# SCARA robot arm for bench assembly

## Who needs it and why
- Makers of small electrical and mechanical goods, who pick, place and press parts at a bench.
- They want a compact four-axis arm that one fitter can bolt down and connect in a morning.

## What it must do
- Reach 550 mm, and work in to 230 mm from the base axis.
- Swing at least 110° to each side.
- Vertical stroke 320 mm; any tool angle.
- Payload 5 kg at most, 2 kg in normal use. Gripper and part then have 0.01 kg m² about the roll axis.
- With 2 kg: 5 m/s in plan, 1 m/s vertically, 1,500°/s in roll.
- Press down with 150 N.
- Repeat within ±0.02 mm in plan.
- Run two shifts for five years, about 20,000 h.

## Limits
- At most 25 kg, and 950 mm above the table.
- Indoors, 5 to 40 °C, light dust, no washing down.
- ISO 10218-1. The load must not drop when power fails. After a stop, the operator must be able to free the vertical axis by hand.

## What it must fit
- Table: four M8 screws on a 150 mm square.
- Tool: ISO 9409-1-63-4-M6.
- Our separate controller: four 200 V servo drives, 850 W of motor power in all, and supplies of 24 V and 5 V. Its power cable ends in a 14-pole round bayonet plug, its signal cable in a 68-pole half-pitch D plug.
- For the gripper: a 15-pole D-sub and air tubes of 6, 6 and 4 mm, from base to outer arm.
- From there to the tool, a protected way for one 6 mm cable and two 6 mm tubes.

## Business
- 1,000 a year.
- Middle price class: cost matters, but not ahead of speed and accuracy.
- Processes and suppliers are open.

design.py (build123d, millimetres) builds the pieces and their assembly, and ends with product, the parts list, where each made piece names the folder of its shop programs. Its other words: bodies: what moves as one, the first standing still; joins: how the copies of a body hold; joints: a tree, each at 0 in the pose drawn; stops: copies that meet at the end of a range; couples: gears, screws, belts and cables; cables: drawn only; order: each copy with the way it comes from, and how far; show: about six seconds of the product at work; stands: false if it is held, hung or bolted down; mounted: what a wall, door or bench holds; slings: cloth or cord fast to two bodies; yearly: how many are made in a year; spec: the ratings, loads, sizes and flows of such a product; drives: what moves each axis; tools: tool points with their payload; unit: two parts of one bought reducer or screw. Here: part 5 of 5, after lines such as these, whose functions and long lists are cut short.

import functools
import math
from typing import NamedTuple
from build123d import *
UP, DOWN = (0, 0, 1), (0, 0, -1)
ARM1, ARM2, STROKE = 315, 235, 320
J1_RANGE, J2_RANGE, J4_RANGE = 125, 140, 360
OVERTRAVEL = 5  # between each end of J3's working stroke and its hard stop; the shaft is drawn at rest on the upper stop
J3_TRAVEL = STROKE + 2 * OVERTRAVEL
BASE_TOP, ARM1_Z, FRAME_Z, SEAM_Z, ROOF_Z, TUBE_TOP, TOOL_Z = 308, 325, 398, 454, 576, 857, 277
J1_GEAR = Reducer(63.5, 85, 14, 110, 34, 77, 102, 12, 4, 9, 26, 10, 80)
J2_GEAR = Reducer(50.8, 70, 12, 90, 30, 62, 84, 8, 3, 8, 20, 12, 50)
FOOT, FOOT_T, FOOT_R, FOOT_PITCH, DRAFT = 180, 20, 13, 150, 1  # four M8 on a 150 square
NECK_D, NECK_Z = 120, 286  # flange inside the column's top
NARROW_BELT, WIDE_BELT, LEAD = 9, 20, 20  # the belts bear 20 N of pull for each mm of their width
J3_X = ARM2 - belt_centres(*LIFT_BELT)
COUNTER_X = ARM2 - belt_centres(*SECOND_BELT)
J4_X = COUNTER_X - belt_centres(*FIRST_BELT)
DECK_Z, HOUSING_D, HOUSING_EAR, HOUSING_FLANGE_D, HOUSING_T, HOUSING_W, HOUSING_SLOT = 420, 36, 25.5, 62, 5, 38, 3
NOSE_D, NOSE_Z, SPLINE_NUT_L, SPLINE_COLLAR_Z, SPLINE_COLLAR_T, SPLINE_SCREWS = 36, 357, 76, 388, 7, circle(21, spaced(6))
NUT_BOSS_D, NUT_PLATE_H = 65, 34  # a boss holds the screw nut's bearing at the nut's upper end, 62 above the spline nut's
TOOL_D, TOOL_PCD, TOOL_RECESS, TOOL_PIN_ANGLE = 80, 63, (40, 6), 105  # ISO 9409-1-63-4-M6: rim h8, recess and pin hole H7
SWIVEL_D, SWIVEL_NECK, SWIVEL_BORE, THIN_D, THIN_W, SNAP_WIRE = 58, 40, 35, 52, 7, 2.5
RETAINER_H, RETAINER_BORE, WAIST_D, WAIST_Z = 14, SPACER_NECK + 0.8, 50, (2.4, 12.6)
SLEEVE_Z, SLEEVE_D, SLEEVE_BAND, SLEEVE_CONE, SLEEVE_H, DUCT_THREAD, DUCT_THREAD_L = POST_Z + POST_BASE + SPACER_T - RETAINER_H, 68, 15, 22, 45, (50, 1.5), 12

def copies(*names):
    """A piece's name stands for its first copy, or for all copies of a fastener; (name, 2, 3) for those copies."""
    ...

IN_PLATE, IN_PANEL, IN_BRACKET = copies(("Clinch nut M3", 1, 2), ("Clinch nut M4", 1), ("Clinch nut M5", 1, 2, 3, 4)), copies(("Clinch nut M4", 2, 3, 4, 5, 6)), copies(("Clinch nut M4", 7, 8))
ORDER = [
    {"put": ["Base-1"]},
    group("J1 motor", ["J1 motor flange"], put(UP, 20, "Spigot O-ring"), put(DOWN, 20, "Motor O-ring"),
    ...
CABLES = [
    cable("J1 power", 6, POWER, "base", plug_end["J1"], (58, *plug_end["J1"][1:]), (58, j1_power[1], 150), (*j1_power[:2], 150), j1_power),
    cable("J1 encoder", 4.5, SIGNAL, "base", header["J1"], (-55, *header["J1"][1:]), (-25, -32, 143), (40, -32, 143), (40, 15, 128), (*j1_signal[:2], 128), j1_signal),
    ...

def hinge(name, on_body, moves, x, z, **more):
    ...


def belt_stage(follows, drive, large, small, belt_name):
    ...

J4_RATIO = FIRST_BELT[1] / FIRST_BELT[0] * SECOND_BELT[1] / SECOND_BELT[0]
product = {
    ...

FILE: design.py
    "joins": [
        ["Ring dowel-1", "Base-1", "press"], ["Frame dowel-1", "J2 flange-1", "press"], *[[dowel, "Arm 2 frame-1", "press"] for dowel in copies("Nut plate dowel")], ["Pinion-1", "Countershaft-1", "press"],
        # A clinch nut is held by the sheet that flows into its undercut, not by a tight fit
        *[[nut, sheet, "press"] for sheet, nuts in (("Connector plate-1", IN_PLATE), ("User panel-1", IN_PANEL), ("Plug bracket-1", IN_BRACKET)) for nut in nuts],
        ["Blanking plug-1", "Connector plate-1", "snap"], ["Signal socket-1", "Relay board-1", "solder"], ["User board socket-1", "Relay board-1", "solder"],
        *[join for k in range(1, 5) for join in ([f"Motor receptacle-{k}", "Plug bracket-1", "snap"], [f"Motor plug-{k}", f"Motor receptacle-{k}", "snap"])],
        ["Base cable grommet-1", "Flanged conduit elbow-1", "press"], ["Swivel grommet-1", "Swivel post-1", "press"],
        *[[tie, "User panel-1", "tie"] for tie in copies(("Harness tie", 1, 2), "J2 lead tie")],
        ["Motor tie-1", "Small motor stator-2", "tie"], ["Motor tie-2", "Small motor stator-3", "tie"], ["Conduit tie-1", "Conduit-1", "tie"], ["Conduit-1", "Flanged conduit elbow-1", "snap"],
        ["Shaft tube-1", "Top cover-1", "glue"], ["Tool flange-1", "Ball screw spline shaft-1", "clamp"],
        *[join for k in (1, 2) for join in ([f"Stop collar-{k}", "Ball screw spline shaft-1", "clamp"], [f"Bumper-{k}", f"Stop collar-{k}", "glue"])],
    ],

    "joints": [
        hinge("J1", "base", "arm 1", 0, ARM1_Z, range=[-J1_RANGE, J1_RANGE]),
        hinge("J2", "arm 1", "arm 2", ARM1, FRAME_Z, range=[-J2_RANGE, J2_RANGE]),
        hinge("J4", "arm 2", "spline nut", ARM1 + ARM2, DECK_Z, range=[-J4_RANGE, J4_RANGE]),
        # J3 is listed from stop to stop. The controller keeps OVERTRAVEL off each, so that the working stroke is the 320 from -5 to -325.
        {"name": "J3", "type": "slide", "on": "spline nut", "moves": "quill", "at": [ARM1 + ARM2, 0, SPLINE_COLLAR_Z], "axis": list(UP), "range": [-J3_TRAVEL, 0]},
        hinge("J1 rotor", "base", "J1 rotor", 0, NECK_Z),
        hinge("J2 rotor", "arm 2", "J2 rotor", ARM1, SEAM_Z),
        hinge("screw nut", "arm 2", "screw nut", ARM1 + ARM2, SEAM_Z + NUT_PLATE_H),
        hinge("J3 rotor", "arm 2", "J3 rotor", ARM1 + J3_X, SEAM_Z),
        hinge("countershaft", "arm 2", "countershaft", ARM1 + COUNTER_X, DECK_Z),
        hinge("J4 rotor", "arm 2", "J4 rotor", ARM1 + J4_X, SEAM_Z),
        hinge("swivel", "arm 2", "swivel", ARM1, SLEEVE_Z + RETAINER_H + THIN_W, range=[-J2_RANGE, J2_RANGE]),  # it has no stop: the harness limits its twist
    ],
    "stops": [{"joint": "J3", "at": 0, "between": copies("Bumper", "Spline nut")}, {"joint": "J3", "at": -J3_TRAVEL, "between": copies(("Bumper", 2), "Screw nut")}],
    "couples": [
        {"follows": "J1 rotor", "drive": "J1", "ratio": -J1_GEAR.ratio, "between": copies("J1 wave generator", "J1 flexspline"), "unit": True},
        {"follows": "J2 rotor", "drive": "J2", "ratio": J2_GEAR.ratio, "between": copies("J2 wave generator", "J2 flexspline"), "unit": True},
        # The controller also turns the screw nut with J4, one to one, so that the shaft keeps its height; a couple has one drive only
        {"follows": "screw nut", "drive": "J3", "ratio": -360 / LEAD, "between": copies("Screw nut", "Ball screw spline shaft"), "unit": True},
        belt_stage("J3 rotor", "screw nut", "Screw pulley", "J3 motor pulley", "J3 belt"),
        belt_stage("countershaft", "J4", "Spline pulley", "Pinion", "J4 second belt"),
        belt_stage("J4 rotor", "countershaft", "Countershaft pulley", "J4 motor pulley", "J4 first belt"),
        # No pull cable drives the swivel: it is free, and the stiff conduit points it at the base, which is -1 to J2 and up to 22 degrees more with J1
        {"follows": "swivel", "drive": "J2", "ratio": -1, "cable": True},
    ],
    # Rated and peak are the motor's through its gearing and losses, or what the reducer or belt bears where that is less: J4's 12 N m pull 350 N on a belt that bears 400.
    # The speeds hold for the rated 2 kg with the shaft up. The controller slows J1 and J2, and their ramps, by payload and depth, so that the shaft bears 30 N m at most at the spline nut:
    # with 2 kg from 100% at 70 out to 60% at full stroke, and with 5 kg from 70% at 50 out to 40%. That is 58 MPa in the shaft, under 0.6 kN across the screw nut, and keeps the J2 bearing under its 91 N m.
    "drives": [
        {"joint": "J1", "by": copies("Large motor stator", "Large motor rotor"), "rated": 63, "peak": 137, "speed": 375},
        {"joint": "J2", "by": copies(("Small motor stator", 1), ("Small motor rotor", 1)), "rated": 17, "peak": 50, "speed": 600},
        {"joint": "J3", "by": copies(("Small motor stator", 2), ("Small motor rotor", 2)), "rated": 190, "peak": 550, "speed": 1100, "brake": True, "with": "J4"},
        {"joint": "J4", "by": copies(("Small motor stator", 3), ("Small motor rotor", 3)), "rated": round(0.48 * J4_RATIO * 0.9, 1), "peak": 12, "speed": 1870},
    ],
    "tools": [{"on": "Tool flange-1", "at": [ARM1 + ARM2, 0, TOOL_Z], "payload_kg": 5}],
    "slings": [["Conduit-1", "base", "swivel"]],  # a hose that bends between its two elbows, carries nothing and is never taut
    "cables": CABLES,
    "order": ORDER,
    "show": [
        {"move": {"J1": -35, "J2": -70, "J3": -OVERTRAVEL, "J4": 105}, "seconds": 1},
        {"move": {"J3": -240}, "seconds": 0.6},
        {"move": {"J3": -20}, "seconds": 0.6},
        {"move": {"J1": 30, "J2": 85, "J4": -205}, "seconds": 1.4},
        {"move": {"J3": -260}, "seconds": 0.6},
        {"move": {"J4": -115}, "seconds": 0.4},
        {"move": {"J3": -OVERTRAVEL}, "seconds": 0.6},
        {"move": {"J1": 0, "J2": 0, "J4": 0}, "seconds": 1},
    ],
    "stands": False,
    "mounted": ["Base-1"],
    "spec": {"grams": 20300, "volts": 200, "watts": 850,
             "loads": [{"on": "Tool flange-1", "newtons": 150, "way": [0, 0, 1], "at": [ARM1 + ARM2, 0, TOOL_Z]}], "mates": [["Base-1", f"holes {FOOT_PITCH}"], ["Tool flange-1", f"PCD {TOOL_PCD}"]]},
}
